**Kick-off: six-rotor spraying drone, 10 litres**

Regional plant-protection stations want a battery-electric hexacopter to spray small, wet or terraced fields that tractors can't enter. They buy by tender and keep machines for years, so a station mechanic must be able to change a motor in 30 minutes with hand keys and no soldering. We expect to build 200 a year.

**Work**
- Carry 10 litres of spray and empty it in 6 minutes or less.
- Cover a swath of at least 3 m when flying 1.5 to 2 m above the crop.
- Hover fully loaded for 10 minutes with 20 % of the charge left.
- Total thrust at least 1.8 times the loaded weight.
- No more than 18 kg with batteries and an empty tank, so that two people can carry it.

**Batteries**
The stations already own packs and chargers: 12 cells, 44.4 V, 8 Ah, 190 x 75 x 65 mm, 1.95 kg, XT120 socket and pull loop on one end. Packs must change without tools.

**Transport and handling**
- One person readies it for a pickup bed: 1.1 x 1.1 m of floor and 0.75 m high. Loose items up to 1 m long may ride beside it.
- Spray and pump parts stay 100 mm clear of the ground when parked.
- It must survive a full-tank landing at 3 g with one side touching first, and a 20 N knock up or down at the tip of the spray gear.
- Pesticide mist, dust, rain and a daily hose-down, 0 to 40 °C.

**Money and means**
Works cost target is €3,500 without batteries. We are a light-metalwork and drone assembly shop with three fitters. Tooling for the whole product is capped at €8,000, and we have no composite lay-up of our own.

# The design

## What one sortie asks

I estimate 15.3 kg with packs and an empty tank, so 25.3 kg or 248 N loaded. Each rotor hovers at 248 / 6 = 41 N. A 600 mm disc needs at least 320 W for that (T^1.5 / √(2ρA)). At about two thirds overall efficiency, six rotors draw 2,900 W, or 65 A at 44.4 V.

The load cases are:
- **Full thrust:** 88 N a rotor, at the end of an arm.
- **One-sided landing:** 3 x 248 = 745 N on two legs, 372 N each.
- **Knock:** 20 N up or down at the spray gear's tip.

## Layout: two metres of rotors in a 1.1 m bed

With the motors on a 700 mm radius, neighbouring axes are 700 apart and the discs clear each other by 100 mm. The blades then span 2.0 m.

| Choice | Option | Result |
|---|---|---|
| Arms | Fixed | 2.0 m across; doesn't fit |
| | Swing sideways, 90° | With the hinge halfway, axes lie √(350² + 350²) = 495 mm out; tangential blades need at least 1.12 m |
| | **Fold down** | About 0.93 x 1.01 m |
| Packs | One | 355 Wh x 0.8 gives under 7 minutes, even with the weight saved |
| | **Two in parallel** | 710 Wh x 0.8 / 2,900 W = 11.8 minutes |
| Nozzles | Under the motors | Outer pair only 1.4 m apart, with hoses across the hinges |
| | **Boom** | Outer pair 2.11 m apart |
| Arm tube | Carbon | Saves perhaps 0.3 kg, at several times the price |
| | **6061-T6** | 0.78 kg for all six arms; the mass limit allows it |

The cost target settles the last row, and the plates follow it.

The fold axis is 466 mm above the ground. A motor reaches 39 mm past its axis, so a hinge closer in than 700 + 39 - 466 = 273 mm would put the motor on the floor. The stowed blades reach lower still: with the hinge at 285 they would clear the floor by only about 2 mm. I set it at 325, which leaves 42 mm.

## A hinge that thrust closes

The pin lies 17.5 mm below the tube's axis, and the stop face lies above the cable bore. Thrust therefore presses the joint shut. At the split the moment is 88 N x 0.375 m = 33 N m. Over the 33 mm from pin to stop, that is 1.0 kN, or 4 MPa on a 31 x 9 mm face.

The lock screw only has to hold the arm up against its own weight, landing shocks and downward knocks from the boom. Its cone sits 0.1 mm off its seat's centre, so tightening draws the joint shut. A nylon-tipped screw drags on its thread. Two squeezed polyurethane washers brake an unlocked arm.

## Arms sized by their moments

The inner tube is 25 x 1.5 mm. At the root clamp it sees 88 x 0.535 = 47 N m, or 77 MPa. The outer tube is 25 x 1 mm and sees 88 x 0.333 = 29 N m, or 67 MPa. The alloy yields at about 240 MPa.

Two 2 mm plates, 36 mm apart, hold the roots. Each root has a milled saddle and cap, and a dowel sets the arm's roll and reach.

## Direct-drive rotors

We buy windings, magnets and controllers, and make the base, bell and shaft. The motor gives 1.3 N m rated and 2.5 N m peak. At 170 rpm/V, peak torque takes about 45 A in the winding, against a 60 A controller. At 6,000 rpm, 2.5 N m is 1,570 W; 88 N ideally needs 990 W, so the propeller must reach 63 %. Two 698 bearings carry the shaft, and a circlip under the lower one passes the thrust to the base.

## Tank and packs

The tank hangs under the frame on four hangers in line with frame spacers. Rotational moulding in HDPE suits 200 a year and, if the mould's quote bears it out, the tooling cap; an injection mould for a 10 litre hollow body doesn't. Moulded plastic shrinks unevenly, so foam under the tank takes up height, and the pack tray's screw slots point at its middle.

The packs slide out sideways from a bay in the tank's top. The bay's floor falls 1° towards its open side, so liquid drains.

## Boom and pump

Four 015 flat-fan nozzles pass about 0.6 l/min each at 3 bar: 2.4 l/min, against a pump rated at 4 l/min and 3.5 bar. Each boom half is a 10 x 1 mm tube plugged into a side rail and hung from the side motor mount by a drop rod. With the rod, a 20 N knock at the tip gives 20 x 290 / 58 mm³ = 100 MPa. Without it, the lever is 852 mm and the tube reaches 294 MPa and bends.

## Legs

Each hoop is 16 x 2 mm tube. In the one-sided landing the lever to the outer clamp is 109 mm: 372 x 109 / 275 mm³ = 147 MPa. A 1 mm wall would reach 244 MPa and yield.

## Pieces and how they are made

| Pieces | Material | Process | What it asks of the shape |
|---|---|---|---|
| Frame plates, leg clamps | 6061-T6 | Laser-cut | Flat profiles |
| Hatch, mount covers, trays | 5052-H32 | Laser-cut; pack tray folded | One-thickness bend radius |
| Side panels | Phenolic laminate | Routed | Relieved inside corners |
| Arm, skid, rail and boom tubes | 6061-T6 | Sawn; all but the rails jig-drilled | Straight, few holes |
| Fold halves, mounts, roots, eyes | 6061-T6 | Milled | Few set-ups |
| Motor base and bell | 6061-T6 | Turned, milled | Bearing seats in the base |
| Fold pin, lock screw | 420 stainless | Turned, hardened | Plain shoulders |
| Hoops | 6061, aged to T6 | Bent soft | 48 mm bend radius |
| Drop rods | 6061-T4 | Bent | 30 mm bend radius |
| Tank | HDPE | Rotationally moulded | Draft, even 3 mm wall |

Bearings, propellers, nozzles, pump, hoses, flight controller and connectors are bought.

## Wiring through the folds

Each pack has its own XT120 lead, carrying 33 A in hover and 113 A at full thrust. The plug is rated at 60 A, 120 A peak. The 33 A and 113 A assume equal shares; packs of unequal age could push one plug past its peak, so their sharing must be worked out and the total current capped to suit. Every arm has its own 50 A fuse, so one fault doesn't cut the rest. Leads run inside the tubes, with a loose coil beyond each hinge for slack. The pump's lead goes down a leg. Unplugging both packs isolates the machine.

## Assembly and service

Tray, pump, rails, tank and hoops form the lower half, and the frame deck comes down on it. Finished arms drop into their saddles, then panels, top plate and hatch close the frame. Boom, hoses, propellers and packs follow.

To change a motor, the mechanic takes off the propeller, lowers the mount's cover, pulls three bullet plugs and a grommet, and undoes the motor's four screws. On a side arm the boom half comes off first. A whole arm is slower: the top plate comes off first, with 60 screws. The root caps have their own screws, so the other arms stay clamped.

## Check against the brief

| Target | Verdict |
|---|---|
| 10 litres | To be tested; about 10.5 litres estimated |
| Empty in 6 min | To be tested; 10 / 2.4 = 4.2 min |
| 3 m swath | To be tested in the field |
| 10 min hover | To be tested; 11.8 min calculated |
| Thrust 1.8 x weight | To be tested; 528 / 248 = 2.1 |
| 18 kg | To be weighed; 15.3 kg estimated |
| Stations' packs, no tools | Met: straps, plugs and pull loops |
| 1.1 x 1.1 x 0.75 m | Met: about 0.93 x 1.01 x 0.65 m, boom off; its loose halves are 0.87 m long, under 1 m |
| Made ready by one person | Missed so far: the propellers can't ride safely without holders |
| 100 mm clearance | Met: 129 mm under the suction hose |
| 3 g landing | To be tested; leg tube at 147 MPa |
| 20 N knock, up or down | Met: boom tube at 100 MPa, yield about 240 MPa |
| Mist, dust, rain, hose-down, 0 to 40 °C | To be tested; gasketed hatch, foam seals, floor drains |
| Motor in 30 min | To be timed; no soldering |
| €3,500, €8,000 tooling | Not costed; aluminium tubes and plates and the rotational mould should help, but parts, labour and tooling must be priced before release |
| 200 a year, three fitters | Not shown; about four a week, so assembly hours have to be worked out |
| Kept for years | Not shown; fatigue of arms, folds and legs has to be worked out |

These weak spots stay open, each until its cure is in:
- To stow, each propeller is turned 7° off square to its arm. The arms must go down in order, the blades cross their neighbours only about 18 mm apart, and nothing but motor cogging holds them. A blade that cracks against its neighbour or the pickup bed can break up in flight, so before release each propeller needs a padded holder. How it fits round the crossing blades and grips them without harm has to be worked out, then tried on a rough track. The model still lacks the holders.
- The drop rod gives no help against a fore-and-aft knock. There, 20 N at the tip bends the boom. It needs a 2 mm wall, for 20 x 852 / 85 mm³ = 200 MPa, and its socket and rail must be checked for the same 17 N m.
- The tank's hanger holes may scatter by more than their clearance. Their 313 mm diagonal moves ±3.8 mm at 1.2 % shrinkage variation, against about 2.3 mm of room. The moulded holes must grow from 8 to 10 mm, for 4.3 mm of room, with 15 mm washers above them. The first tanks must be measured.

design.py (build123d, millimetres) builds the pieces and their assembly, and ends with product, the parts list, where each made piece names the folder of its shop programs. Its other words: bodies: what moves as one, the first standing still; joins: how the copies of a body hold; joints: a tree, each at 0 in the pose drawn; stops: copies that meet at the end of a range; cables: drawn only; order: each copy with the way it comes from, and how far; show: about six seconds of the product at work; carries: the load of its use; yearly: how many are made in a year; spec: the ratings, loads, sizes and flows of such a product; drives: what moves each axis; tools: tool points with their payload; balances: it walks, flies, swims or balances. Part 1 of 4:

FILE: design.py
"""Six-rotor crop sprayer, 10 litres: plate frame, folding tube arms, slung tank and a four-nozzle boom."""

import functools
import math

from build123d import *


UP = (Align.CENTER, Align.CENTER, Align.MIN)
DOWN = (Align.CENTER, Align.CENTER, Align.MAX)
SIDES = (1, -1)

# Screws and holes
M3, M4, M5 = 3, 4, 5
M3_CLEAR, M4_CLEAR = 3.4, 4.5
LEAD_IN = 0.5
TAP_RUN_OUT = 2  # drilled beyond a blind thread
SLIP = 0.05  # play of a turned spigot in its seat
TUBE_PLAY, BORE_PLAY = 0.1, 0.25  # play round drawn tube, and in its bore

# Layout
ARM_COUNT = 6
ARM_STEP = 360 / ARM_COUNT
ARM_Z = 484
ROTOR_R = 700
FOLD_R = 325  # keeps the stowed blades 42 above the floor
TUBE_D, TUBE_WALL, INNER_WALL = 25, 1, 1.5  # the inner tubes bear the larger moment
PROP_ANGLES = (30, 58, 0, -23, -42, 29)

# Centre frame
PLATE_T = 2
PLATE_GAP = 36
FRAME_FLAT, FRAME_ARM = 160, 165  # to the edges between the arms, and at the arms
DECK_Z = ARM_Z - PLATE_GAP / 2  # upper face of the lower plate
BELLY_Z = DECK_Z - PLATE_T
ROOF_Z = ARM_Z + PLATE_GAP / 2  # underside of the top plate
TOP_Z = ROOF_Z + PLATE_T
PANEL_R, PANEL_W = 157, 104
PANEL_HOLE = 6.2  # for the lamp's lead or an aerial
BAY_SEAL, BAY_SEAL_R = (6, 16, PLATE_GAP + 2), 160  # foam pressed in between each panel's end and the root clamp
BAY_SEAL_SIDE = 27  # from the arm's axis
DRAIN_D, DRAIN_PCD = 2.5, 286
HATCH_HOLE, HATCH_CORNER, HATCH_LAP = 180, 20, 14  # over flats; bares the board, the plugs and every module
HATCH_PCD, HATCH_T, CLINCH_HOLE, GASKET_T, GASKET_SQUEEZE = 216, 1.5, 4.2, 1.5, 0.5
HATCH_Z = TOP_Z + GASKET_T - GASKET_SQUEEZE
TAB_W, TAB_X, TAB_RELIEF = 12, 24, 1.1
SLOT_W = 2.3
SPACER_D, SPACER_R, SPACER_SIDE, SPACER_THREAD = 6, 149, 48, 8
ROOT_L, ROOT_W, ROOT_SPLIT = 64, 40, 1
ROOT_R = FRAME_ARM - ROOT_L / 2
ROOT_H = (PLATE_GAP - ROOT_SPLIT) / 2
ROOT_PITCH, ROOT_SIDE = 16, 16.5
ROOT_HOLES = [(k * ROOT_PITCH, s * ROOT_SIDE) for k in (-1.5, -0.5, 0.5, 1.5) for s in SIDES]
ROOT_CORNERS = ROOT_HOLES[:2] + ROOT_HOLES[-2:]
ROOT_WINDOW = (40, 18, 4.5)
CAP_SCREWS, CAP_NOTCH, CAP_SINK = [(0, s * ROOT_SIDE) for s in SIDES], 6.5, 3.5  # keep an arm clamped while the top plate is off
DOWEL_D, DOWEL_L, DOWEL_SEAT, DOWEL_X = 3, 8, 2.99, -24  # sets an arm's roll and reach
TUBE_START = FRAME_ARM - ROOT_L - 2
BUSH_L, BUSH_BORE = 8, 7.6

# Tube sleeves of the folds and the motor mounts
SLEEVE_D, SLEEVE_W, SLEEVE_FLATS = 32, 31, 29
SLEEVE_BORE = TUBE_D + TUBE_PLAY
CABLE_BORE, CABLE_EASE = 19, 0.8  # its edges at the fold are chamfered for the leads
PINCH_L, PINCH_W, PINCH_LOW, PINCH_Z = 8, 12, -21, -17.5
SLIT_W, SLIT_L = 2, 21
LOCATE_BACK, LOCATE_HOLE = 18, 3.1  # the locating screw, from the sleeve's mouth

# Folds
FOLD_END, FOLD_SEAT = 42, 11  # the sleeve's mouth and the tube's stop, from the split
FIXED_HEAD, MOVING_HEAD = 11, 8
FOLD_TOP, TONGUE_T = 20, 5
FOLD_RELIEF, STOP_Z = 0.3, 11  # the halves meet only on a stop face above the bore; the face below it and the tongue stand clear
PIVOT_Z, KNUCKLE_R, PIVOT_D = -17.5, 5, 5
KNUCKLE_W, WASHER_T, WASHER_D, WASHER_SQUEEZE = 12, 1.5, 10, 0.3  # two friction washers brake an unlocked arm with about 3 N m
FORK_W = KNUCKLE_W + 2 * (WASHER_T - WASHER_SQUEEZE)
NOTCH_TOP, NOTCH_R = -11, 2
HEEL, HEEL_START, FORK_CHIN = 5.3, 2, 8  # the heel meets the fork's chin at 90 degrees
STOW_SKEW = -7  # degrees off square to its arm, at which each propeller lies about 18 over one neighbour and under the other; fold anticlockwise, arm 3 first
LOCK_X, LOCK_SINK, LOCK_SEAT, LOCK_SLOT = -5, 3, 9.2, 5.5
LOCK_CONE, LOCK_DRAW = 60, 0.1  # the conical seat lies this far outboard of the screw, which so draws the fold shut
LOCK_TAPER = math.tan(math.radians(LOCK_CONE / 2))
LOCK_KEY, LOCK_KEY_DEPTH = 3, 2.5  # hexagon socket
DRAG_Z = 16.5  # a nylon-tipped screw bears on the lock's thread, so that it cannot shake loose
DRAG_D, DRAG_L, DRAG_PITCH, DRAG_KEY, DRAG_SOCKET = 3, 8, 0.5, 1.5, 1.8
DRAG_TIP, DRAG_OUT, DRAG_IN = 1.5, 0.75, 0.8
LOCK_Z = FOLD_TOP + TONGUE_T - LOCK_SINK
LOCK_COLLAR, LOCK_HEAD, LOCK_H, LOCK_L, LOCK_TURNS = 9, 7, 13.5, 12, 7
PIN_D, PIN_HEAD, PIN_HEAD_T, PIN_END = 4.96, 8, 1.2, 2.2
CLIP_GROOVE, CLIP_T, CLIP_D = 4, 0.7, 9  # DIN 6799

# Motor mounts, about the rotor's axis
MOUNT_IN, MOUNT_OUT, MOUNT_W, MOUNT_H, MOUNT_CORNER = -52, 36, 38, 30, 3
MOUNT_MOUTH, MOUNT_SEAT = -78, -40
MOUNT_ROOF = 3.5
BAY = (-31, 26.5, 33)  # controller bay: from, to, width
BAY_NOSE, BAY_CORNER = (33.5, 20), 4.5
COVER_T, COVER_X, COVER_Y, COVER_THREAD = 1.5, (-36, 31), 14.5, 8
COVER_HOLES = [(x, s * COVER_Y) for x in COVER_X for s in SIDES]
MOTOR_PCD = 32
PHASE_X, PHASE_SLOT = -23, (14, 5)
ESC_X, ESC_SIZE = -1.5, (50, 28, 12)
TERMINAL_X, TERMINAL_SIZE, TERMINAL_PITCH = 15, (9, 18, 7), 5.5  # the controller's three motor sockets
TERMINAL_Z = ESC_SIZE[2] + TERMINAL_SIZE[2] / 2
BULLET_PIN, BULLET_SLEEVE = (3.5, 8), (4.5, 10)  # 3.5 mm bullet plugs

# Motors, from the mount's top face
MOTOR_D, MOTOR_H = 78, 33
BASE_FOOT, BASE_D, BASE_CONE, BASE_T = 56, 72, 3, 4.5
HUB_D, HUB_SHOULDER, HUB_H, HUB_BORE = 25, 28, 24, 16.4
BEARING = (8, 19, 6)  # 698
BEARING_SEAT = 18.99  # pressed into aluminium
BEARING_Z = (3, HUB_H - BEARING[2])
STATOR_D, STATOR_Z, STATOR_H, STATOR_SLOTS, STATOR_YOKE = 68, 9.5, 12, 24, 38
RING_Z, RING_TOP, RING_BORE, MAGNETS, AIR_GAP = 4, 24, 74.4, 28, 0.4
BELL_TOP_D, BELL_SPIGOT, BELL_ROOM, BELL_ROOF = 68, 2, 67, 30.5
BELL_HUB, BELL_HUB_Z, BELL_NOSE = 27, 26.5, 11
VENTS, VENT_W, VENT_R, VENT_Z, VENT_CORNER = 10, 12, 24, 26, 3.5
SHAFT_D, SHAFT_PRESS, SHAFT_END = 8, 8.02, 1  # H7/s6 in the reamed bell, which lies captive between the shaft's head and the upper bearing
SPIGOT_D, SPIGOT_H = 10, 4
CIRCLIP_GROOVE, CIRCLIP_T, CIRCLIP_SLOT = 7.6, 0.8, 0.9  # DIN 471

# Propellers: radius, chord, pitch angle, thickness, height over the seat
PROP_HUB, PROP_T, PROP_PCD = 32, 5.5, 20
BLADE = [(9, 22, 0, 5, 1.6), (28, 30, 17, 5.5, 5), (50, 44, 25, 5.2, 10), (75, 56, 22, 5, 11.5), (110, 60, 17.5, 4.6, 11.5),
         (160, 54, 13, 3.8, 11), (210, 44, 10.5, 3, 10.5), (255, 33, 9, 2.2, 11), (285, 21, 8, 1.6, 13), (300, 8, 7, 1, 16)]
PROP_CAP_D, PROP_CAP_T = 28, 1.5

# Landing gear
LEG_D, LEG_WALL, LEG_LEAN, LEG_BEND = 16, 2, 5, 48
HOOP_Y, HOOP_Z = 94, BELLY_Z - LEG_D / 2
SKID_X, SKID_L = 210, 434
BOOT_D, BOOT_L, BOOT_END, BOOT_BORE = 29, 105, 3, 24.2  # stretched over the skid
SKID_Z = BOOT_D / 2
SKID_RING_D, SKID_RING_W, SKID_PAD_W, SKID_PAD = 28.5, 14, 16, 15
FOOT_D, FOOT_H, FOOT_SPIGOT, FOOT_THREAD, FOOT_SCREW = 18, 7, 22, 10, 12
SKID_ACCESS, SKID_SCREW_Z = 8, 10.85  # a screw inside the skid draws it up to the foot
FOOT_SPIGOT_D = LEG_D - 2 * LEG_WALL - BORE_PLAY
LEG_START = SKID_PAD + FOOT_H  # from the skid's axis
LEG_CLAMP_X, LEG_CLAMP_T, LEG_CLAMP_W, LEG_CLAMP_LOW, LEG_CLAMP_CORNER = (-98, 0, 98), 6, 32, 11.5, 10
LEG_CLAMP_SIDE, LEG_CLAMP_DRAW, LEG_CLAMP_THREAD = 12, 0.5, 9

# Rack
RAIL_D, RAIL_WALL, RAIL_Z = 12, 1, 215
RAIL_X = SKID_X - (RAIL_Z - SKID_Z) * math.tan(math.radians(LEG_LEAN))
SADDLE_D, SADDLE_FACE, SADDLE_WASHER, RAIL_END, RAIL_SPIGOT = 15, 5, 11, 13, 10  # from the leg's axis
RAIL_L = 2 * (HOOP_Y - RAIL_END)
CROSS_Y, CROSS_DROP = 45, 13
CROSS_Z = RAIL_Z - CROSS_DROP
CROSS_CLAMP_W, CROSS_CLAMP_END = 16, 10
CROSS_L = 2 * round(RAIL_X + CROSS_CLAMP_W / 2)
TRAY_T, TRAY_X, TRAY_W, TRAY_SCREW_X, TRAY_HOLE = 3, (-52, 128), 106, (48, 115), 42.2
TRAY_Z = CROSS_Z + RAIL_D / 2

# Tank. A facet: a point on it, the heading of its normal, its lean from upright. A block: bottom, top, and x and y limits at each.
TANK_PAD, TANK_PAD_X, TANK_PAD_SQUEEZE = (100, 14, 5), 60, 1.5  # foam on the tray takes up the moulding's scatter in height
TANK_TOP, TANK_FLOOR, TANK_WALL, TANK_CORNER = 405, TRAY_Z + TRAY_T + TANK_PAD[2] - TANK_PAD_SQUEEZE, 3, 10
TANK_FACETS = [((164, 0, TANK_TOP), 0, 5.2), ((154, 0, 299), 0, 49.5), ((0, -177, TANK_TOP), -90, 5), ((0, -165, 266), -90, 63.5), ((164, -124, TANK_TOP), -45, 5),
               ((0, 195, TANK_TOP), 90, 3), ((0, 188, 262), 90, 70), ((164, 152, TANK_TOP), 45, 5)]
FLANGE_Z = 381
TANK_RECESS = (200, FLANGE_Z, (-93, 93, -220, -129), (-87, 87, -220, -133))
TANK_REAR_RECESS = (200, FLANGE_Z, (-72, 72, 129, 260), (-66, 66, 133, 260))
TANK_GRIP = (390, 446, (-39, 39, -160, -126), (-29, 29, -155, -132))
TANK_GRIP_STEP = (392, 414, (-18, 18, -165, -140), (-11, 11, -163, -140))  # raised, since a notch would lock in the mould
TANK_CHIN = (356, 396, (-22, 22, -160, -120), (-27, 27, -167, -120))
TANK_FOOT = (TANK_FLOOR + 0.5, 308, (20, 130, -32, 32), (20, 133, -36, 36))
PACK_BAY_Z, PACK_BAY_FALL, LEDGE_Z = 316, 1, 320  # the packs' bay is open to the right, and its floor falls that way, so it holds no liquid
PACK_BAY = (PACK_BAY_Z, 430, (-102, 220, -80, 80), (-108, 220, -83, 83))
TANK_LEDGES = [(295, LEDGE_Z, (-120, 112, *sorted((s * 52, s * 100))), (-120, 109, *sorted((s * 55, s * 100)))) for s in SIDES]  # carry the pack tray
INSERT_D, INSERT_L = 5, 8
INSERTS = [(a * 82, b * 67) for a in SIDES for b in SIDES]
NECK_Z = TANK_TOP + 11
TANK_NOSE = (330, NECK_Z, (-27, 27, 112, 226), (-37, 37, 114, 244))
NECK_Y, NECK_D, NECK_H, NECK_BORE, NECK_PITCH, NECK_HOLE = 206, 50, 22, 40, 4, 45
BASKET_D, BASKET_L, BASKET_RIM, BASKET_Z, VENT_D = 36, 45, 2, NECK_H - 3, 1.5
SUMP_D, SUMP_Z = 40, TRAY_Z - 3  # stands in the tray
OUTLET_X, OUTLET_HOLE, OUTLET_STEM, OUTLET_Z = -25, 18, 14, 180
HANGER_FLATS, HANGER_STUD, HANGER_THREAD, HANGER_PAD = 5.5, 16, 10, (12, 1.5)
HANGER_L = BELLY_Z - TANK_TOP - HANGER_PAD[1]
HANGERS = [(a * SPACER_SIDE, b * SPACER_R) for a in SIDES for b in SIDES]  # each in line with a spacer of the frame
HANGER_WAY, HANGER_WAY_MOUTH, TANK_PARTING = 8, 9, TANK_TOP - TANK_CORNER + 0.4  # moulded tubes through the flanges
HANGER_SLEEVE_D, HANGER_SLEEVE_RIM = 6.5, (15, 1.5)  # takes the screw's preload off the plastic
HANGER_SLEEVE_L = TANK_TOP - FLANGE_Z

# Boom
BOOM_D, BOOM_WALL, BOOM_L = 10, 1, 870
BOOM_START = RAIL_X + RAIL_D / 2
SOCKET_D, SOCKET_IN, SOCKET_OUT, SOCKET_SCREW = 18, -11, 24, 16  # from the rail's axis
THUMB_L, THUMB_HOLE = 16, 3.2  # the thumb screw passes through the boom's near wall and clamps the far one
THUMB_TIP = 0.15 + BOOM_WALL - BOOM_D / 2
ROD_X, ROD_BEND, ROD_DROP = 770, 30, 23.5
ROD_Z = ARM_Z - ROD_DROP
ROD_RUN, ROD_FALL = 111, ROD_Z - RAIL_Z - BOOM_D / 2
EYE_L, EYE_D, EYE_BORE, EYE_FLANGE, EYE_FILLET = 10, 16, 10.2, 2.5, 3.2
EYE_TOP = ROD_DROP - MOUNT_H / 2 - COVER_T
TEE_D, TEE_LOW, TEE_HIGH, TEE_SEAT, TEE_SCREW = 16, -8, 20, 0, 14
NOZZLE_X, NOZZLE_PORT_Z, NOZZLE_ARM, NOZZLE_CAP_Z, NOZZLE_VALVE = (357, 1057), -22, 36, -63, 38
HOSE_D, HOSE_BORE, HOSE_GRIP, HOSE_BEND, COUPLING_L = 8, 5, 10, 24, 11
HOSE_Z = RAIL_Z + NOZZLE_PORT_Z
HOSE_SEAT = NOZZLE_ARM + COUPLING_L - HOSE_GRIP
BRANCH_AT, BRANCH_TILT, BRANCH_ARM = (-222, -122, 177), 12, 17

# Pump
PUMP_X, PUMP_Z, PUMP_PORT_Y, PUMP_PORT = -87, 167, -62, 36
PUMP_FOOT_X, PUMP_FLANGE_T, PUMP_PAD = 31, 3, 5
PUMP_FLANGE_Z = CROSS_Z - RAIL_D / 2 - PUMP_PAD
PUMP_REAR = 58

BOARD_FLATS, BOARD_T, BOARD_LIFT, BOARD_SCREW_R = 116, 2, 6, 50
BOARD_Z = DECK_Z + BOARD_LIFT
BOARD_HOLES = [(BOARD_SCREW_R * math.cos(math.radians(a)), BOARD_SCREW_R * math.sin(math.radians(a))) for a in (30, 150, 210, 330)]
INLET_X, INLET_Y = 7.5, (17, 2)  # each pack's plus and minus lead on the board
SERVICE_PAD, PILOT_PAD = (0, 52), (0, -52)  # plugs of the pump regulator and the flight controller
MAIN_HOLE, MAIN_LEAD_AT, MAIN_LEAD_SIDE, PUMP_LEAD_HOLE, PUMP_LEAD_AT = 22, (104, -58), 3.6, 10, (-104, 60)
MAIN_LEAD, PUMP_LEAD, ANTENNA_LEAD, LEAD_GRIP = 5.5, 5, 2.5, 0.2
TIE_W, TIE_T, TIE_HEAD, LEG_TIE_Z, CROSS_TIE_X = 3.6, 1.2, (6.2, 4.6, 6.4), 250, -128
PILOT_Y, PILOT_PLATE, PILOT_SIZE, PILOT_PORTS, PILOT_PITCH = -98, (60, 44), (44, 32, 16), 10, 4
DAMPER_X, DAMPER_Y, DAMPER_H, DAMPER_HOLE = 25, 16, 9, 5
DAMPERS = [(a * DAMPER_X, b * DAMPER_Y) for a in SIDES for b in SIDES]
PILOT_Z = DECK_Z + DAMPER_H
REGULATOR_ANGLE, REGULATOR_R, REGULATOR_SIZE, REGULATOR_EAR, REGULATOR_EAR_T = 150, 84, (47, 34, 24), 28.5, 3
RECEIVER_ANGLE, RECEIVER_R, RECEIVER_SIZE = 30, 88, (36, 24, 12)
AERIAL_D, AERIAL_L, AERIAL_THREAD, AERIAL_STUB = 9, 108, 6, 8  # one on each rear quarter, behind the side arms
LAMP_SIZE = (20, 20, 7)
MAST_Y, MAST_D, MAST_L = 133, 4, 123
MAST_FLANGE, MAST_FLANGE_T, MAST_POST, MAST_BASE_H, MAST_SOCKET, MAST_PCD = 30, 3, 11, 25, 14, 22
MAST_Z = TOP_Z + MAST_BASE_H - MAST_SOCKET
SEAT_D, SEAT_NECK, SEAT_FOOT, SEAT_H, SEAT_SOCKET = 28, 12, 7, 10, 7
SEAT_Z = MAST_Z + MAST_L - SEAT_SOCKET
ANTENNA_D, ANTENNA_H, ANTENNA_LEAD_X, ANTENNA_LEAD_HOLE = 38, 6, 21, 6
PACK_SIZE, PACK_CORNER, PACK_Y = (190, 75, 65), 5, 37.5
PACK_PORT, PACK_HANDLE_Y, PACK_HANDLE = (-23, 44), 25, (24, 15, 42)  # socket and pull loop on a pack's outer end
PACK_TRAY_T, PACK_TRAY_APRON, PACK_TRAY_LIP, PACK_TRAY_STOP, PACK_PLAY = 1.5, 110, 14, 26, 0.5
PACK_TRAY_SLOT = 7.5  # the screws' slots point at the tray's middle, so it stays centred however much the tank shrinks
PACK_SCREW_L, PACK_SCREW_FLANGE = 8, (9.4, 0.8)  # ISO 7380-2 M4; its flange bridges the slot
PACK_PAD, PACK_PAD_X, PACK_PAD_SQUEEZE = (30, 146, 6), 55, 1  # holds the packs clear of the tray's screws
PACK_Z = LEDGE_Z + PACK_TRAY_T + PACK_PAD[2] - PACK_PAD_SQUEEZE
STRAP_W, STRAP_T, STRAP_SLOT, STRAP_LAP = 25, 1.5, (5, 28), 45

# Keyed plugs: length, width, height, pitch and diameter of the pins, and how deep they mate
XT120, XT60 = (24, 21, 11, 11, 5, 11), (16, 15.5, 8.2, 7.2, 3.5, 7.7)
PLUG_WALL, PACK_SOCKET_L, ARM_SOCKET_L = 0.9, 5, 9.5
SOCKET_PIN_BACK, SOCKET_PIN_D, SOCKET_PIN_HOLE = 7.65, 2.6, 2.7  # XT60PW solder pins, from the board's edge
PLUG_PLACES = [Pos(213, -13, 366) * Rot(0, 55, 0), Pos(216, 13, 372) * Rot(0, 25, 0)]


# ---------------------------------------------------------------- common features

def turned(outline):
    """A solid of revolution about z from (radius, height) points."""
    with BuildPart() as body:
        with BuildSketch(Plane.XZ):
            with BuildLine():
                Polyline(*outline, close=True)
            make_face()
        revolve(axis=Axis.Z)
    return body.part


def span(x, y, z):
    """A box between limits."""
    return Solid.make_box(max(x) - min(x), max(y) - min(y), max(z) - min(z), Plane((min(x), min(y), min(z))))


def rod(d, start, way, length):
    """A cylinder from a point along a direction."""
    return Solid.make_cylinder(d / 2, length, Plane(start, z_dir=way))


def tapped(d, start, way, thread):
    """A blind tapped hole: the thread at its major diameter, and the tap drill's run-out and point beyond it."""
    core = {M3: 2.5, M4: 3.3}[d] / 2
    tip = thread + TAP_RUN_OUT
    return Plane(start, z_dir=way) * turned([(0, 0), (d / 2, 0), (d / 2, thread), (core, thread), (core, tip), (0, tip + 0.6 * core)])


def circle_of(diameter, count, first=0):
    return [(diameter / 2 * math.cos(math.radians(first + k * 360 / count)), diameter / 2 * math.sin(math.radians(first + k * 360 / count))) for k in range(count)]


def turn(points, angle):
    c, s = math.cos(math.radians(angle)), math.sin(math.radians(angle))
    return [(x * c - y * s, x * s + y * c) for x, y in points]


def tube(d, wall, length, holes=()):
    """A length of tube along x from 0; holes: (diameter, point, direction, depth)."""
    with BuildPart() as body:
        with BuildSketch(Plane.YZ):
            Circle(d / 2)
            Circle(d / 2 - wall, mode=Mode.SUBTRACT)
        extrude(amount=length)
        for hole in holes:
            add(rod(*hole), mode=Mode.SUBTRACT)
    return body.part


def flat(sketch, thickness):
    with BuildPart() as body:
        extrude(sketch, amount=thickness, dir=(0, 0, 1))
    return body.part


MOTOR_HOLES = circle_of(MOTOR_PCD, 4, 45)
PROP_HOLES = circle_of(PROP_PCD, 4, 45)
MAST_HOLES = circle_of(MAST_PCD, 4, 45)
HATCH_SCREWS = circle_of(HATCH_PCD, ARM_COUNT, ARM_STEP / 2)
ARM_ANGLES = [k * ARM_STEP for k in range(ARM_COUNT)]
PANEL_ANGLES = [a - 90 for a in ARM_ANGLES]  # the front panel first
SPACERS = [p for a in PANEL_ANGLES for p in turn([(SPACER_R, s * SPACER_SIDE) for s in SIDES], a)]
LEG_CLAMP_HOLES = [(x, b * HOOP_Y + s * LEG_CLAMP_SIDE) for b in SIDES for x in LEG_CLAMP_X for s in SIDES]
REGULATOR_HOLES = turn([(REGULATOR_R, s * REGULATOR_EAR) for s in SIDES], REGULATOR_ANGLE)
PLAIN_SPACERS = [p for p in SPACERS if all(math.dist(p, hanger) > SPACER_D for hanger in HANGERS)]


def root_holes(pattern):
    return [p for a in ARM_ANGLES for p in turn([(ROOT_R + x, y) for x, y in pattern], a)]


# ---------------------------------------------------------------- centre frame

TOP_PLATE_HOLES = {M3_CLEAR: root_holes(ROOT_HOLES) + SPACERS + [(x, y + MAST_Y) for x, y in MAST_HOLES],
                   ANTENNA_LEAD_HOLE: [(ANTENNA_LEAD_X, MAST_Y)], CLINCH_HOLE: HATCH_SCREWS}
LOWER_PLATE_HOLES = {M3_CLEAR: root_holes(ROOT_CORNERS) + SPACERS + LEG_CLAMP_HOLES + BOARD_HOLES + REGULATOR_HOLES, DRAIN_D: circle_of(DRAIN_PCD, 3, -90),
                     DAMPER_HOLE: [(x, y + PILOT_Y) for x, y in DAMPERS], PUMP_LEAD_HOLE: [PUMP_LEAD_AT], MAIN_HOLE: [MAIN_LEAD_AT]}


def plate_sketch(holes):
    with BuildSketch() as plate:
        RegularPolygon(FRAME_FLAT, 6, major_radius=False)
        RegularPolygon(FRAME_ARM, 6, major_radius=False, rotation=30, mode=Mode.INTERSECT)
        fillet(plate.vertices(), 6)
        with PolarLocations(PANEL_R, ARM_COUNT, PANEL_ANGLES[0]), Locations((0, TAB_X), (0, -TAB_X)):
            SlotCenterToCenter(TAB_W, SLOT_W, rotation=90, mode=Mode.SUBTRACT)
        for d, places in holes.items():
            with Locations(*places):
                Circle(d / 2, mode=Mode.SUBTRACT)
    return plate.sketch


def hatch_outline(lap):
    """The opening in the top plate, grown by a lap."""
    with BuildSketch() as outline:
        RegularPolygon(HATCH_HOLE / 2 + lap, 6, major_radius=False, rotation=30)
        fillet(outline.vertices(), HATCH_CORNER + lap)
    return outline.sketch


def top_plate_sketch(holes):
    with BuildSketch() as plate:
        add(plate_sketch(holes))
        add(hatch_outline(0), mode=Mode.SUBTRACT)
    return plate.sketch


def make_top_plate():
    return flat(top_plate_sketch(TOP_PLATE_HOLES), PLATE_T)


def make_lower_plate():
    return flat(plate_sketch(LOWER_PLATE_HOLES), PLATE_T)


def make_hatch():
    with BuildPart() as hatch:
        extrude(hatch_outline(HATCH_LAP), amount=HATCH_T, dir=(0, 0, 1))
        with Locations(*HATCH_SCREWS):
            Hole(M3_CLEAR / 2)
    return hatch.part


def make_hatch_gasket():
    with BuildPart() as gasket:
        with BuildSketch():
            add(hatch_outline(HATCH_LAP))
            add(hatch_outline(0), mode=Mode.SUBTRACT)
            with Locations(*HATCH_SCREWS):
                Circle(M3_CLEAR / 2, mode=Mode.SUBTRACT)
        extrude(amount=GASKET_T)
    return gasket.part


def panel_sketch(holed):
    with BuildSketch() as panel:
        Rectangle(PANEL_W, PLATE_GAP)
        with Locations((TAB_X, 0), (-TAB_X, 0)):
            Rectangle(TAB_W, PLATE_GAP + 2 * PLATE_T)
            with GridLocations(TAB_W + 2 * TAB_RELIEF, PLATE_GAP, 2, 2):
                Circle(TAB_RELIEF, mode=Mode.SUBTRACT)  # lets the shoulders seat on the plates
        if holed:
            Circle(PANEL_HOLE / 2, mode=Mode.SUBTRACT)
    return panel.sketch


def make_front_panel():
    """The two aerial panels have this shape too."""
    return flat(panel_sketch(True), PLATE_T)


def make_side_panel():
    return flat(panel_sketch(False), PLATE_T)


def make_foam_pad(size):
    with BuildPart() as pad:
        Box(*size, align=UP)
    return pad.part


def make_spacer():
    with BuildPart() as spacer:
        Cylinder(SPACER_D / 2, PLATE_GAP, align=UP)
        chamfer(spacer.edges().filter_by(GeomType.CIRCLE), 0.3)
        add(tapped(M3, (0, 0, 0), (0, 0, 1), SPACER_THREAD), mode=Mode.SUBTRACT)
        add(tapped(M3, (0, 0, PLATE_GAP), (0, 0, -1), SPACER_THREAD), mode=Mode.SUBTRACT)
    return spacer.part


def root_half(hole):
    """Half of an arm's root clamp, lying on its plate, with the trough on top."""
    with BuildPart() as half:
        with BuildSketch():
            RectangleRounded(ROOT_L, ROOT_W, 2)
            RectangleRounded(*ROOT_WINDOW, mode=Mode.SUBTRACT)
            with Locations(*ROOT_HOLES, *CAP_SCREWS):
                Circle(hole / 2, mode=Mode.SUBTRACT)
        extrude(amount=ROOT_H)
        with Locations((0, 0, PLATE_GAP / 2)):
            Cylinder(TUBE_D / 2, 2 * ROOT_L, rotation=(0, 90, 0), mode=Mode.SUBTRACT)
    return half.part


def make_root_saddle():
    with BuildPart() as saddle:
        add(root_half(M3))
        with Locations((DOWEL_X, 0)):
            Hole(DOWEL_SEAT / 2)
    return saddle.part


def cap_notch_sketch():
    with BuildSketch() as notches:
        with Locations(*[(0, s * ROOT_W / 2) for s in SIDES]):
            SlotCenterToCenter(ROOT_W - 2 * ROOT_SIDE, CAP_NOTCH, rotation=90)
    return notches.sketch


def make_root_cap():
    with BuildPart() as cap:
        add(root_half(M3_CLEAR))
        extrude(cap_notch_sketch(), amount=CAP_SINK, dir=(0, 0, 1), mode=Mode.SUBTRACT)
    return cap.part


# ---------------------------------------------------------------- arms

INNER_TUBE_L = FOLD_R - FOLD_SEAT - TUBE_START
OUTER_TUBE_L = ROTOR_R + MOUNT_SEAT - FOLD_R - FOLD_SEAT
FOLD_LOCATE, MOUNT_LOCATE = FOLD_END - LOCATE_BACK, MOUNT_MOUTH + LOCATE_BACK
INNER_TUBE_HOLES = [(LOCATE_HOLE, (FOLD_R - FOLD_LOCATE - TUBE_START, TUBE_D / 2, 0), (0, -1, 0), 4),
                    (LOCATE_HOLE, (ROOT_R + DOWEL_X - TUBE_START, 0, -TUBE_D / 2), (0, 0, 1), 4)]
OUTER_TUBE_HOLES = [(LOCATE_HOLE, (x - FOLD_R - FOLD_SEAT, -TUBE_D / 2, 0), (0, 1, 0), 4) for x in (FOLD_R + FOLD_LOCATE, ROTOR_R + MOUNT_LOCATE)]


def make_inner_tube():
    return tube(TUBE_D, INNER_WALL, INNER_TUBE_L, INNER_TUBE_HOLES)


def make_outer_tube():
    return tube(TUBE_D, TUBE_WALL, OUTER_TUBE_L, OUTER_TUBE_HOLES)


def sleeve_section():
    """A sleeve seen along the tube: round with three flats, and a keel that the pinch lug is cut from."""
    r, corner = SLEEVE_D / 2, Vector(PINCH_W / 2, PINCH_LOW)
    touch = math.atan2(corner.Y, corner.X) + math.acos(r / corner.length)
    x, y = r * math.cos(touch), r * math.sin(touch)
    with BuildSketch() as section:
        Circle(r)
        Polygon((-x, y), (-corner.X, corner.Y), (corner.X, corner.Y), (x, y), align=None)
        with Locations((0, SLEEVE_FLATS / 2)):
            Rectangle(SLEEVE_W, 2 * SLEEVE_D, align=(Align.CENTER, Align.MAX), mode=Mode.INTERSECT)
    return section.sketch


def sleeve(root, mouth):
    """The outside of a sleeve along x, with its pinch lug under the mouth."""
    way = math.copysign(1, mouth - root)
    with BuildPart() as body:
        extrude(Plane.YZ.offset(root) * sleeve_section(), amount=abs(mouth - root), dir=(way, 0, 0))
        add(span((root, mouth), (-SLEEVE_D, SLEEVE_D), (-SLEEVE_D, -SLEEVE_FLATS / 2)), mode=Mode.SUBTRACT)
        add(span((mouth - way * PINCH_L, mouth), (-PINCH_W / 2, PINCH_W / 2), (PINCH_LOW, -SLEEVE_FLATS / 2)))
    return body.part


def sleeve_cuts(seat, mouth, through, side):
    """Tube seat, cable bore, slit, pinch screw and locating screw of a sleeve; the screws' heads lie on that side of y."""
    way = math.copysign(1, mouth - seat)
    r, deep, pinch = SLEEVE_BORE / 2, abs(mouth - seat), mouth - way * PINCH_L / 2
    bore = turned([(0, 0), (r + LEAD_IN, 0), (r, LEAD_IN), (r, deep), (CABLE_BORE / 2, deep), (CABLE_BORE / 2, abs(mouth - through)), (0, abs(mouth - through))])
    with BuildPart() as slit:
        with BuildSketch(Plane.XY.offset(PINCH_LOW)), Locations((mouth, 0)):
            SlotCenterToCenter(2 * SLIT_L, SLIT_W)
        extrude(amount=-PINCH_LOW - TUBE_D / 2 + 1)
    return [Plane((mouth, 0, 0), z_dir=(-way, 0, 0)) * bore, slit.part,
            rod(M3_CLEAR, (pinch, 0, PINCH_Z), (0, side, 0), PINCH_W), rod(M3, (pinch, 0, PINCH_Z), (0, -side, 0), PINCH_W),
            rod(M3, (mouth - way * LOCATE_BACK, 0, 0), (0, side, 0), SLEEVE_D)]


def knuckle(y, width, way):
    """A half-round hinge knuckle that stands out of the split face."""
    with BuildPart() as nose:
        add(rod(2 * KNUCKLE_R, (0, y - width / 2, PIVOT_Z), (0, 1, 0), width))
        split(bisect_by=Plane.YZ, keep=Keep.TOP if way > 0 else Keep.BOTTOM)
    return nose.part


def bore_chamfer(way):
    """Eases the cable bore's edge on the split face."""
    return Plane((0, 0, 0), z_dir=(way, 0, 0)) * turned([(0, 0), (CABLE_BORE / 2 + CABLE_EASE, 0), (CABLE_BORE / 2, CABLE_EASE), (0, CABLE_EASE)])


def fork_section():
    """The gap between the fork's ears, seen along the tube."""
    with BuildSketch() as gap:
        with Locations((0, NOTCH_TOP)):
            RectangleRounded(FORK_W, SLEEVE_D, NOTCH_R, align=(Align.CENTER, Align.MAX))
    return gap.sketch


def make_fold_fork():
    with BuildPart() as fork:
        add(span((-FIXED_HEAD, 0), (-SLEEVE_W / 2, SLEEVE_W / 2), (PIVOT_Z - FORK_CHIN, FOLD_TOP)))
        add(sleeve(-FIXED_HEAD, -FOLD_END))
        add(knuckle(0, SLEEVE_W, 1))
        extrude(Plane.YZ.offset(-HEEL) * fork_section(), amount=HEEL + KNUCKLE_R, dir=(1, 0, 0), mode=Mode.SUBTRACT)
        add([*sleeve_cuts(-FOLD_SEAT, -FOLD_END, 0, 1), bore_chamfer(-1)], mode=Mode.SUBTRACT)
        add(rod(PIVOT_D, (0, -SLEEVE_D / 2, PIVOT_Z), (0, 1, 0), SLEEVE_D), mode=Mode.SUBTRACT)
        add(rod(M5, (LOCK_X, 0, 0), (0, 0, 1), FOLD_TOP), mode=Mode.SUBTRACT)
        add(rod(M3, (LOCK_X, 0, DRAG_Z), (0, 1, 0), SLEEVE_W), mode=Mode.SUBTRACT)
    return fork.part


def socket_section(low):
    """The moving half's head seen along the tube: full width above the fork's ears, and the knuckle between them."""
    with BuildSketch() as head:
        with Locations((0, NOTCH_TOP)):
            Rectangle(SLEEVE_W, FOLD_TOP + TONGUE_T - NOTCH_TOP, align=(Align.CENTER, Align.MIN))
            Rectangle(KNUCKLE_W, NOTCH_TOP - PIVOT_Z + low, align=(Align.CENTER, Align.MAX))
        fillet([v for v in head.vertices() if abs(v.Y - NOTCH_TOP) < 0.01 and abs(v.X) < KNUCKLE_W], NOTCH_R)
    return head.sketch


def make_fold_socket():
    with BuildPart() as socket:
        extrude(Plane.YZ.offset(FOLD_RELIEF) * socket_section(KNUCKLE_R), amount=HEEL_START - FOLD_RELIEF, dir=(1, 0, 0))
        extrude(Plane.YZ.offset(HEEL_START) * socket_section(HEEL), amount=MOVING_HEAD - HEEL_START, dir=(1, 0, 0))
        add(sleeve(MOVING_HEAD, FOLD_END))
        add([knuckle(0, KNUCKLE_W, -1), span((0, FOLD_RELIEF), (-KNUCKLE_W / 2, KNUCKLE_W / 2), (PIVOT_Z - KNUCKLE_R, PIVOT_Z + KNUCKLE_R))])
        add(span((0, FOLD_RELIEF), (-SLEEVE_W / 2, SLEEVE_W / 2), (STOP_Z, FOLD_TOP + TONGUE_T)))  # stop face
        add(span((-FIXED_HEAD, 0), (-SLEEVE_W / 2, SLEEVE_W / 2), (FOLD_TOP + FOLD_RELIEF, FOLD_TOP + TONGUE_T)))  # lock tongue
        with BuildSketch(Plane.XY.offset(FOLD_TOP)), Locations((-FIXED_HEAD, 0)):
            SlotCenterToCenter(2 * (FIXED_HEAD + LOCK_X), LOCK_SLOT)
        extrude(amount=TONGUE_T, mode=Mode.SUBTRACT)
        with Locations((LOCK_X + LOCK_DRAW, 0, FOLD_TOP + TONGUE_T)):
            Cone(LOCK_SEAT / 2 - TONGUE_T * LOCK_TAPER, LOCK_SEAT / 2, TONGUE_T, align=DOWN, mode=Mode.SUBTRACT)
        add([*sleeve_cuts(FOLD_SEAT, FOLD_END, 0, -1), Pos(FOLD_RELIEF, 0, 0) * bore_chamfer(1)], mode=Mode.SUBTRACT)
        add(rod(PIVOT_D, (0, -SLEEVE_D / 2, PIVOT_Z), (0, 1, 0), SLEEVE_D), mode=Mode.SUBTRACT)
    return socket.part


PIN_GROOVE_Z = -SLEEVE_W - 0.1
PIN_L = -PIN_GROOVE_Z + PIN_END
GROOVE_W = CLIP_T + 0.05


def make_fold_pin():
    r, groove = PIN_D / 2, CLIP_GROOVE / 2
    return turned([(0, PIN_HEAD_T), (PIN_HEAD / 2 - 0.3, PIN_HEAD_T), (PIN_HEAD / 2, PIN_HEAD_T - 0.3), (PIN_HEAD / 2, 0), (r, 0), (r, PIN_GROOVE_Z),
                   (groove, PIN_GROOVE_Z), (groove, PIN_GROOVE_Z - GROOVE_W), (r, PIN_GROOVE_Z - GROOVE_W), (r, 0.4 - PIN_L), (r - 0.4, -PIN_L), (0, -PIN_L)])


LOCK_KNOB, LOCK_WAIST, LOCK_RELIEF, LOCK_RIM = 4, 4.5, (3.9, 1.5), LOCK_SINK + 0.6


def lock_screw_blank():
    neck, knob = LOCK_RELIEF[0] / 2, LOCK_H - LOCK_KNOB
    return turned([(0, LOCK_H), (LOCK_HEAD / 2 - 0.4, LOCK_H), (LOCK_HEAD / 2, LOCK_H - 0.4), (LOCK_HEAD / 2, knob), (LOCK_WAIST / 2, knob), (LOCK_WAIST / 2, LOCK_RIM),
                   (LOCK_COLLAR / 2, LOCK_RIM), (LOCK_COLLAR / 2, LOCK_SINK), (LOCK_COLLAR / 2 - LOCK_SINK * LOCK_TAPER, 0), (neck, 0), (neck, -LOCK_RELIEF[1]), (M5 / 2, -LOCK_RELIEF[1]),
                   (M5 / 2, LEAD_IN - LOCK_L), (M5 / 2 - LEAD_IN, -LOCK_L), (0, -LOCK_L)])


def make_lock_screw():
    """Run down by its knurled knob, and tightened with a key to 1.5 N m; the knurl is left undrawn"""
    with BuildPart() as screw:
        add(lock_screw_blank())
        with BuildSketch(Plane.XY.offset(LOCK_H)):
            RegularPolygon(LOCK_KEY / 2, 6, major_radius=False)
        extrude(amount=-LOCK_KEY_DEPTH, mode=Mode.SUBTRACT)
    return screw.part


def mount_sketch():
    with BuildSketch() as outline:
        with Locations((MOUNT_IN, 0)):
            Rectangle(MOUNT_OUT - MOUNT_IN, MOUNT_W, align=(Align.MIN, Align.CENTER))
        fillet(outline.vertices().group_by(Axis.X)[-1], MOUNT_CORNER)
    return outline.sketch


def bay_sketch():
    with BuildSketch() as bay:
        with Locations((BAY[0], 0)):
            RectangleRounded(BAY[1] - BAY[0], BAY[2], BAY_CORNER, align=(Align.MIN, Align.CENTER))
            RectangleRounded(BAY_NOSE[0] - BAY[0], BAY_NOSE[1], BAY_CORNER, align=(Align.MIN, Align.CENTER))
    return bay.sketch


def phase_sketch():
    with BuildSketch() as slot:
        with Locations((PHASE_X, 0)):
            SlotOverall(*PHASE_SLOT, rotation=90)
    return slot.sketch


def make_motor_mount():
    under = Plane.XY.offset(-MOUNT_H / 2)
    with BuildPart() as mount:
        extrude(under * mount_sketch(), amount=MOUNT_H, dir=(0, 0, 1))
        add(sleeve(MOUNT_IN, MOUNT_MOUTH))
        extrude(under * bay_sketch(), amount=MOUNT_H - MOUNT_ROOF, dir=(0, 0, 1), mode=Mode.SUBTRACT)
        extrude(phase_sketch(), amount=MOUNT_H, dir=(0, 0, 1), mode=Mode.SUBTRACT)
        add(sleeve_cuts(MOUNT_SEAT, MOUNT_MOUTH, BAY[0] + 1, -1), mode=Mode.SUBTRACT)
        add([rod(M3_CLEAR, (x, y, 0), (0, 0, 1), MOUNT_H) for x, y in MOTOR_HOLES], mode=Mode.SUBTRACT)
        add([tapped(M3, (x, y, -MOUNT_H / 2), (0, 0, 1), COVER_THREAD) for x, y in COVER_HOLES], mode=Mode.SUBTRACT)
    return mount.part


def cover_sketch():
    with BuildSketch() as cover:
        add(mount_sketch())
        with Locations(*COVER_HOLES):
            Circle(M3_CLEAR / 2, mode=Mode.SUBTRACT)
    return cover.sketch


def make_mount_cover():
    return flat(cover_sketch(), COVER_T)


def make_phase_grommet():
    """An oval rubber bush through the mount's roof and the motor's base."""
    (length, width), wall = PHASE_SLOT, 0.8
    with BuildPart() as bush:
        for z, height, more in ((-MOUNT_ROOF - 1, 1, 2), (-MOUNT_ROOF, MOUNT_ROOF + BASE_T, 0), (BASE_T, 0.8, 1.4)):
            with BuildSketch(Plane.XY.offset(z)):
                SlotOverall(length + more, width + more, rotation=90)
                SlotOverall(length - 2 * wall, width - 2 * wall, rotation=90, mode=Mode.SUBTRACT)
            extrude(amount=height)
    return bush.part


def make_tube_grommet():
    """Grips an arm's three leads where they enter the inner tube."""
    plug = TUBE_D / 2 - INNER_WALL + 0.4
    return turned([(BUSH_BORE / 2, -2), (TUBE_D / 2, -2), (TUBE_D / 2, 0), (plug, 0), (plug, BUSH_L - 1), (plug - 1, BUSH_L), (plug - 3, BUSH_L), (plug - 3, 3), (BUSH_BORE / 2, 3)])


def make_speed_controller():
    with BuildPart() as esc:
        with BuildSketch():
            RectangleRounded(ESC_SIZE[0], ESC_SIZE[1], 3)
        extrude(amount=ESC_SIZE[2])
        chamfer(esc.edges().group_by(Axis.Z)[-1], 0.8)
        with Locations((-15, 0, ESC_SIZE[2])), GridLocations(0, 18, 1, 2):
            Cylinder(4, 16, rotation=(0, 90, 0))  # capacitors
        with Locations((TERMINAL_X, 0, ESC_SIZE[2])):
            Box(*TERMINAL_SIZE, align=(Align.MIN, Align.CENTER, Align.MIN))
        add([rod(BULLET_PIN[0], (TERMINAL_X, i * TERMINAL_PITCH, TERMINAL_Z), (1, 0, 0), BULLET_PIN[1]) for i in (-1, 0, 1)], mode=Mode.SUBTRACT)
    return esc.part


def make_phase_plug():
    (pin, deep), (sleeve_d, length) = BULLET_PIN, BULLET_SLEEVE
    return turned([(0, -length), (sleeve_d / 2, -length), (sleeve_d / 2, 0), (pin / 2, 0), (pin / 2, deep - 1), (pin / 2 - LEAD_IN, deep - LEAD_IN), (0, deep - LEAD_IN)])


# ---------------------------------------------------------------- motors and propellers

def make_motor_base():
    seat, low, high = BEARING_SEAT / 2, BEARING_Z[0] + BEARING[2], BEARING_Z[1]
    with BuildPart() as base:
        add(turned([(seat + LEAD_IN, 0), (BASE_FOOT / 2, 0), (BASE_D / 2, BASE_CONE), (BASE_D / 2, BASE_T), (HUB_SHOULDER / 2, BASE_T), (HUB_SHOULDER / 2, STATOR_Z),
                    ((HUB_D - SLIP) / 2, STATOR_Z), ((HUB_D - SLIP) / 2, HUB_H - LEAD_IN), ((HUB_D - SLIP) / 2 - LEAD_IN, HUB_H), (seat + LEAD_IN, HUB_H), (seat, HUB_H - LEAD_IN),
                    (seat, high), (HUB_BORE / 2, high), (HUB_BORE / 2, low), (seat, low), (seat, LEAD_IN)]))
        extrude(phase_sketch(), amount=BASE_T, dir=(0, 0, 1), mode=Mode.SUBTRACT)
        add([rod(M3, (x, y, 0), (0, 0, 1), BASE_T) for x, y in MOTOR_HOLES], mode=Mode.SUBTRACT)
    return base.part


def make_stator_stack():
    with BuildPart() as stack:
        with BuildSketch():
            Circle(STATOR_D / 2)
            Circle(STATOR_D / 2 - 1.5, mode=Mode.SUBTRACT)
            with PolarLocations(STATOR_D / 2, STATOR_SLOTS, 180 / STATOR_SLOTS):
                Rectangle(4, 2, mode=Mode.SUBTRACT)  # slot openings
            with PolarLocations(STATOR_D / 2 - 1, STATOR_SLOTS):
                Rectangle((STATOR_D - STATOR_YOKE) / 2, 2.4, align=(Align.MAX, Align.CENTER))  # teeth
            Circle(STATOR_YOKE / 2)
            Circle(HUB_D / 2, mode=Mode.SUBTRACT)
        extrude(amount=STATOR_H)
    return stack.part

def make_stator_winding():
    inner, outer, over = STATOR_YOKE / 2 + 0.5, STATOR_D / 2 - 2, 2.5
    with BuildPart() as coil:
        for r, width in ((inner, 4.6), (outer, 7.4)):
            with BuildSketch(Plane.YZ.offset(r)), Locations((0, STATOR_H / 2)):
                RectangleRounded(width, STATOR_H + 2 * over, 2)
        loft()
        add(span((0, STATOR_D), (-1.2, 1.2), (0, STATOR_H)), mode=Mode.SUBTRACT)
    with BuildPart() as winding:
        with PolarLocations(0, STATOR_SLOTS):
            add(coil.part)
        add(turned([(-PHASE_X - 1.5, -over - 0.8), (-PHASE_X + 1.5, -over - 0.8), (-PHASE_X + 1.5, -1), (-PHASE_X - 1.5, -1)]))  # links between the coils
    return winding.part


def make_magnet_ring():
    with BuildPart() as ring:
        add(turned([(RING_BORE / 2, RING_Z), (MOTOR_D / 2 - 0.4, RING_Z), (MOTOR_D / 2, RING_Z + 0.4), (MOTOR_D / 2, RING_TOP), (RING_BORE / 2, RING_TOP)]))
        with BuildSketch(Plane.XY.offset(STATOR_Z)), PolarLocations(STATOR_D / 2 + AIR_GAP, MAGNETS):
            Rectangle(3.2, 6.6, align=(Align.MIN, Align.CENTER))
        extrude(amount=STATOR_H)
    return ring.part


def vent_sketch():
    with BuildSketch() as vent:
        with Locations((VENT_R, 0)):
            RectangleRounded(MOTOR_D / 2 - VENT_R + VENT_W / 2, VENT_W, VENT_CORNER, align=(Align.MIN, Align.CENTER))
    return vent.sketch


def make_motor_bell():
    spigot, low = (RING_BORE - SLIP) / 2, RING_TOP - BELL_SPIGOT
    with BuildPart() as bell:
        add(turned([(SHAFT_D / 2, HUB_H), (BELL_NOSE / 2, HUB_H), (BELL_NOSE / 2, BELL_HUB_Z), (BELL_HUB / 2, BELL_HUB_Z), (BELL_HUB / 2, BELL_ROOF), (BELL_ROOM / 2, BELL_ROOF),
                    (BELL_ROOM / 2, low), (spigot - 0.4, low), (spigot, low + 0.4), (spigot, RING_TOP), (MOTOR_D / 2, RING_TOP), (MOTOR_D / 2, RING_TOP + 1),
                    (BELL_TOP_D / 2, MOTOR_H), (SHAFT_D / 2, MOTOR_H)]))
        with BuildSketch(Plane.XY.offset(VENT_Z)), PolarLocations(0, VENTS):
            add(vent_sketch())
        extrude(amount=MOTOR_H, mode=Mode.SUBTRACT)
        add([rod(M3, (x, y, HUB_H), (0, 0, 1), MOTOR_H) for x, y in PROP_HOLES], mode=Mode.SUBTRACT)
    return bell.part


def make_motor_shaft():
    r, groove, top, spigot = SHAFT_D / 2, CIRCLIP_GROOVE / 2, MOTOR_H + SPIGOT_H, (SPIGOT_D - SLIP) / 2
    return turned([(0, SHAFT_END), (r - 0.4, SHAFT_END), (r, SHAFT_END + 0.4), (r, BEARING_Z[0] - CIRCLIP_SLOT), (groove, BEARING_Z[0] - CIRCLIP_SLOT), (groove, BEARING_Z[0]), (r, BEARING_Z[0]),
                   (r, HUB_H), (SHAFT_PRESS / 2, HUB_H + LEAD_IN), (SHAFT_PRESS / 2, MOTOR_H), (spigot, MOTOR_H), (spigot, top - LEAD_IN), (spigot - LEAD_IN, top), (0, top)])


def make_bearing_inner():
    return turned([(BEARING[0] / 2, 0), (5.75, 0), (5.75, BEARING[2]), (BEARING[0] / 2, BEARING[2])])


def make_bearing_outer():
    r, w = BEARING[1] / 2, BEARING[2]
    return turned([(5.85, 0.3), (8, 0.3), (8, 0), (r, 0), (r, w), (8, w), (8, w - 0.3), (5.85, w - 0.3)])


def make_circlip():
    inner, lug, gap = CIRCLIP_GROOVE / 2, 3.2, 1.8
    with BuildPart() as ring:
        with BuildSketch():
            with Locations((0, 0.3)):
                Circle(inner + 1.2)
            with Locations((0, -0.6 * inner)):
                Rectangle(gap + 4.8, inner + lug, align=(Align.CENTER, Align.MAX))
            Circle(inner + lug, mode=Mode.INTERSECT)
            Circle(inner, mode=Mode.SUBTRACT)
            Rectangle(gap, inner + 2 * lug, align=(Align.CENTER, Align.MAX), mode=Mode.SUBTRACT)
            with Locations((-2.1, -5.4), (2.1, -5.4)):
                Circle(0.6, mode=Mode.SUBTRACT)  # for the pliers
        extrude(amount=CIRCLIP_T)
    return ring.part


def aerofoil(r, chord, pitch, thick, height, hand):
    """A cambered blade section at radius r; the leading edge lies toward hand * y."""
    def point(t, face):
        half = 5 * thick * (0.2969 * math.sqrt(t) - 0.126 * t - 0.3516 * t**2 + 0.2843 * t**3 - 0.1036 * t**4) + 0.15 * t
        (y, z), = turn([((0.45 - t) * chord, 1.4 * thick * t * (1 - t) + face * half)], pitch)
        return Vector(r, hand * y, height + z)
    stations = (1, 0.8, 0.55, 0.3, 0.12, 0.03)
    points = [point(t, 1) for t in stations] + [point(0, 0)] + [point(t, -1) for t in reversed(stations)]
    return Wire([Edge.make_spline(points, parameters=list(range(len(points)))), Edge.make_line(points[-1], points[0])])


def propeller(hand):
    blade = Solid.make_loft([aerofoil(*row, hand) for row in BLADE])
    with BuildPart() as prop:
        with PolarLocations(0, 2):
            add(blade)
        Cylinder(PROP_HUB / 2 - 1, 4 * PROP_T, mode=Mode.SUBTRACT)
        Cylinder(PROP_HUB / 2, PROP_T, align=UP)
        Cylinder(MOTOR_D / 2, PROP_T, align=DOWN, mode=Mode.SUBTRACT)
        Hole(SPIGOT_D / 2)
        with Locations(*PROP_HOLES):
            Hole(3.2 / 2)
    return prop.part


def make_ccw_propeller():
    return propeller(1)


def make_cw_propeller():
    return propeller(-1)


def prop_cap_sketch():
    with BuildSketch() as cap:
        Circle(PROP_CAP_D / 2)
        with Locations(*PROP_HOLES):
            Circle(M3_CLEAR / 2, mode=Mode.SUBTRACT)
    return cap.sketch


def make_propeller_cap():
    return flat(prop_cap_sketch(), PROP_CAP_T)


# ---------------------------------------------------------------- landing gear and rack

LEG_WAY = Vector(-math.sin(math.radians(LEG_LEAN)), 0, math.cos(math.radians(LEG_LEAN)))  # up the right leg
LEG_FOOT = Vector(SKID_X, 0, SKID_Z) + LEG_WAY * LEG_START
LEG_KNEE = LEG_FOOT + LEG_WAY * ((HOOP_Z - LEG_FOOT.Z) / LEG_WAY.Z)  # where the leg's line meets the top's
FOOT_SCREW_AT = LEG_FOOT + LEG_WAY * FOOT_SCREW
HOOP_HOLES = [hole for s in SIDES for hole in ((M4_CLEAR, (s * RAIL_X, LEG_D / 2, RAIL_Z), (0, -1, 0), LEG_D + 2),
                                              (M3_CLEAR, (s * FOOT_SCREW_AT.X, LEG_D / 2, FOOT_SCREW_AT.Z), (0, -1, 0), 4))]


def bent_tube(d, wall, radius, corners):
    with BuildPart() as body:
        with BuildLine() as path:
            FilletPolyline(*corners, radius=radius)
        with BuildSketch(Plane(corners[0], z_dir=Vector(corners[1]) - Vector(corners[0]))):
            Circle(d / 2)
            Circle(d / 2 - wall, mode=Mode.SUBTRACT)
        sweep(path=path.wire())
    return body.part


def make_leg_hoop():
    with BuildPart() as hoop:
        add(bent_tube(LEG_D, LEG_WALL, LEG_BEND, [LEG_FOOT, LEG_KNEE, (-LEG_KNEE.X, 0, LEG_KNEE.Z), (-LEG_FOOT.X, 0, LEG_FOOT.Z)]))
        add([rod(*hole) for hole in HOOP_HOLES], mode=Mode.SUBTRACT)
    return hoop.part


LEG_CLAMP_TOP = LEG_D / 2 - LEG_CLAMP_DRAW


def leg_clamp_sketch():
    with BuildSketch() as clamp:
        with Locations((0, LEG_CLAMP_TOP)):
            Rectangle(LEG_CLAMP_W, LEG_CLAMP_TOP + LEG_CLAMP_LOW, align=(Align.CENTER, Align.MAX))
        fillet(clamp.vertices().group_by(Axis.Y)[0], LEG_CLAMP_CORNER)
        with Locations((0, LEG_D / 2)):
            SlotCenterToCenter(LEG_D, LEG_D, rotation=90, mode=Mode.SUBTRACT)
    return clamp.sketch


def make_leg_clamp():
    with BuildPart() as clamp:
        extrude(leg_clamp_sketch(), amount=LEG_CLAMP_T, dir=(0, 0, 1))
        add([tapped(M3, (s * LEG_CLAMP_SIDE, LEG_CLAMP_TOP, LEG_CLAMP_T / 2), (0, -1, 0), LEG_CLAMP_THREAD) for s in SIDES], mode=Mode.SUBTRACT)
    return clamp.part


SKID_HOLES = [(d, (SKID_L / 2 + b * HOOP_Y, 0, s * TUBE_D / 2), (0, 0, -s), 6) for b in SIDES for d, s in zip((M4_CLEAR, SKID_ACCESS), SIDES)]
SKID_RING_HOLES = [(M4_CLEAR, (0, SKID_PAD, SKID_RING_W / 2), (0, -1, 0), 7), (SKID_ACCESS, (0, -SKID_RING_D / 2, SKID_RING_W / 2), (0, 1, 0), 7)]


def make_skid():
    return tube(TUBE_D, TUBE_WALL, SKID_L, SKID_HOLES)


def make_skid_boot():
    with BuildPart() as boot:
        with Locations((0, 0, BOOT_END)):
            Cylinder(BOOT_D / 2, BOOT_L, align=DOWN)
        fillet(boot.edges().sort_by(Axis.Z)[-1], 2.5)
        Cylinder(BOOT_BORE / 2, BOOT_L, align=DOWN, mode=Mode.SUBTRACT)
    return boot.part


def skid_ring_sketch():
    with BuildSketch() as ring:
        Circle(SKID_RING_D / 2)
        Rectangle(SKID_PAD_W, SKID_PAD, align=(Align.CENTER, Align.MIN))
        fillet([v for v in ring.vertices() if 1 < v.Y < SKID_PAD - 1], 4.2)
        Circle(SLEEVE_BORE / 2, mode=Mode.SUBTRACT)
    return ring.sketch


def make_skid_ring():
    with BuildPart() as ring:
        extrude(skid_ring_sketch(), amount=SKID_RING_W, dir=(0, 0, 1))
        add([rod(*hole) for hole in SKID_RING_HOLES], mode=Mode.SUBTRACT)
    return ring.part


def make_leg_foot():
    spigot, top = FOOT_SPIGOT_D / 2, FOOT_H + FOOT_SPIGOT
    with BuildPart() as foot:
        add(turned([(0, 0), (FOOT_D / 2 - 1, 0), (FOOT_D / 2, 1), (FOOT_D / 2, FOOT_H - LEAD_IN), (FOOT_D / 2 - LEAD_IN, FOOT_H), (spigot, FOOT_H), (spigot, top - 1), (spigot - 1, top), (0, top)]))
        add([tapped(M4, (0, 0, 0), (0, 0, 1), FOOT_THREAD), rod(M3, (0, -FOOT_D / 2, FOOT_H + FOOT_SCREW), (0, 1, 0), FOOT_D)], mode=Mode.SUBTRACT)
    return foot.part


def make_side_rail():
    return tube(RAIL_D, RAIL_WALL, RAIL_L)


def saddled(outline):
    """A turned fitting whose face is hollowed to lie on a leg, which runs along y through the origin."""
    with BuildPart() as fitting:
        add(turned(outline))
        Cylinder(LEG_D / 2, 2 * SADDLE_D, rotation=(90, 0, 0), mode=Mode.SUBTRACT)
    return fitting.part


def make_rail_end():
    spigot, top = (RAIL_D - 2 * RAIL_WALL - BORE_PLAY) / 2, RAIL_END + RAIL_SPIGOT
    return saddled([(M4 / 2, SADDLE_FACE), (SADDLE_D / 2, SADDLE_FACE), (SADDLE_D / 2, RAIL_END - LEAD_IN), (SADDLE_D / 2 - LEAD_IN, RAIL_END), (spigot, RAIL_END), (spigot, top - LEAD_IN), (spigot - LEAD_IN, top), (M4 / 2, top)])


def make_saddle_washer():
    return saddled([(M4_CLEAR / 2, SADDLE_FACE), (SADDLE_D / 2, SADDLE_FACE), (SADDLE_D / 2, SADDLE_WASHER - 1), (SADDLE_D / 2 - 1, SADDLE_WASHER), (M4_CLEAR / 2, SADDLE_WASHER)])


PUMP_FEET = [(PUMP_X + a * PUMP_FOOT_X, b * CROSS_Y) for a in SIDES for b in SIDES]
TRAY_SCREWS = [(x, s * CROSS_Y) for x in TRAY_SCREW_X for s in SIDES]
CROSS_HOLES = [(M3_CLEAR, (CROSS_L / 2 + x, 0, RAIL_D / 2), (0, 0, -1), RAIL_D + 2) for x in (*TRAY_SCREW_X, *(PUMP_X + s * PUMP_FOOT_X for s in SIDES))]


def make_cross_tube():
    return tube(RAIL_D, RAIL_WALL, CROSS_L, CROSS_HOLES)
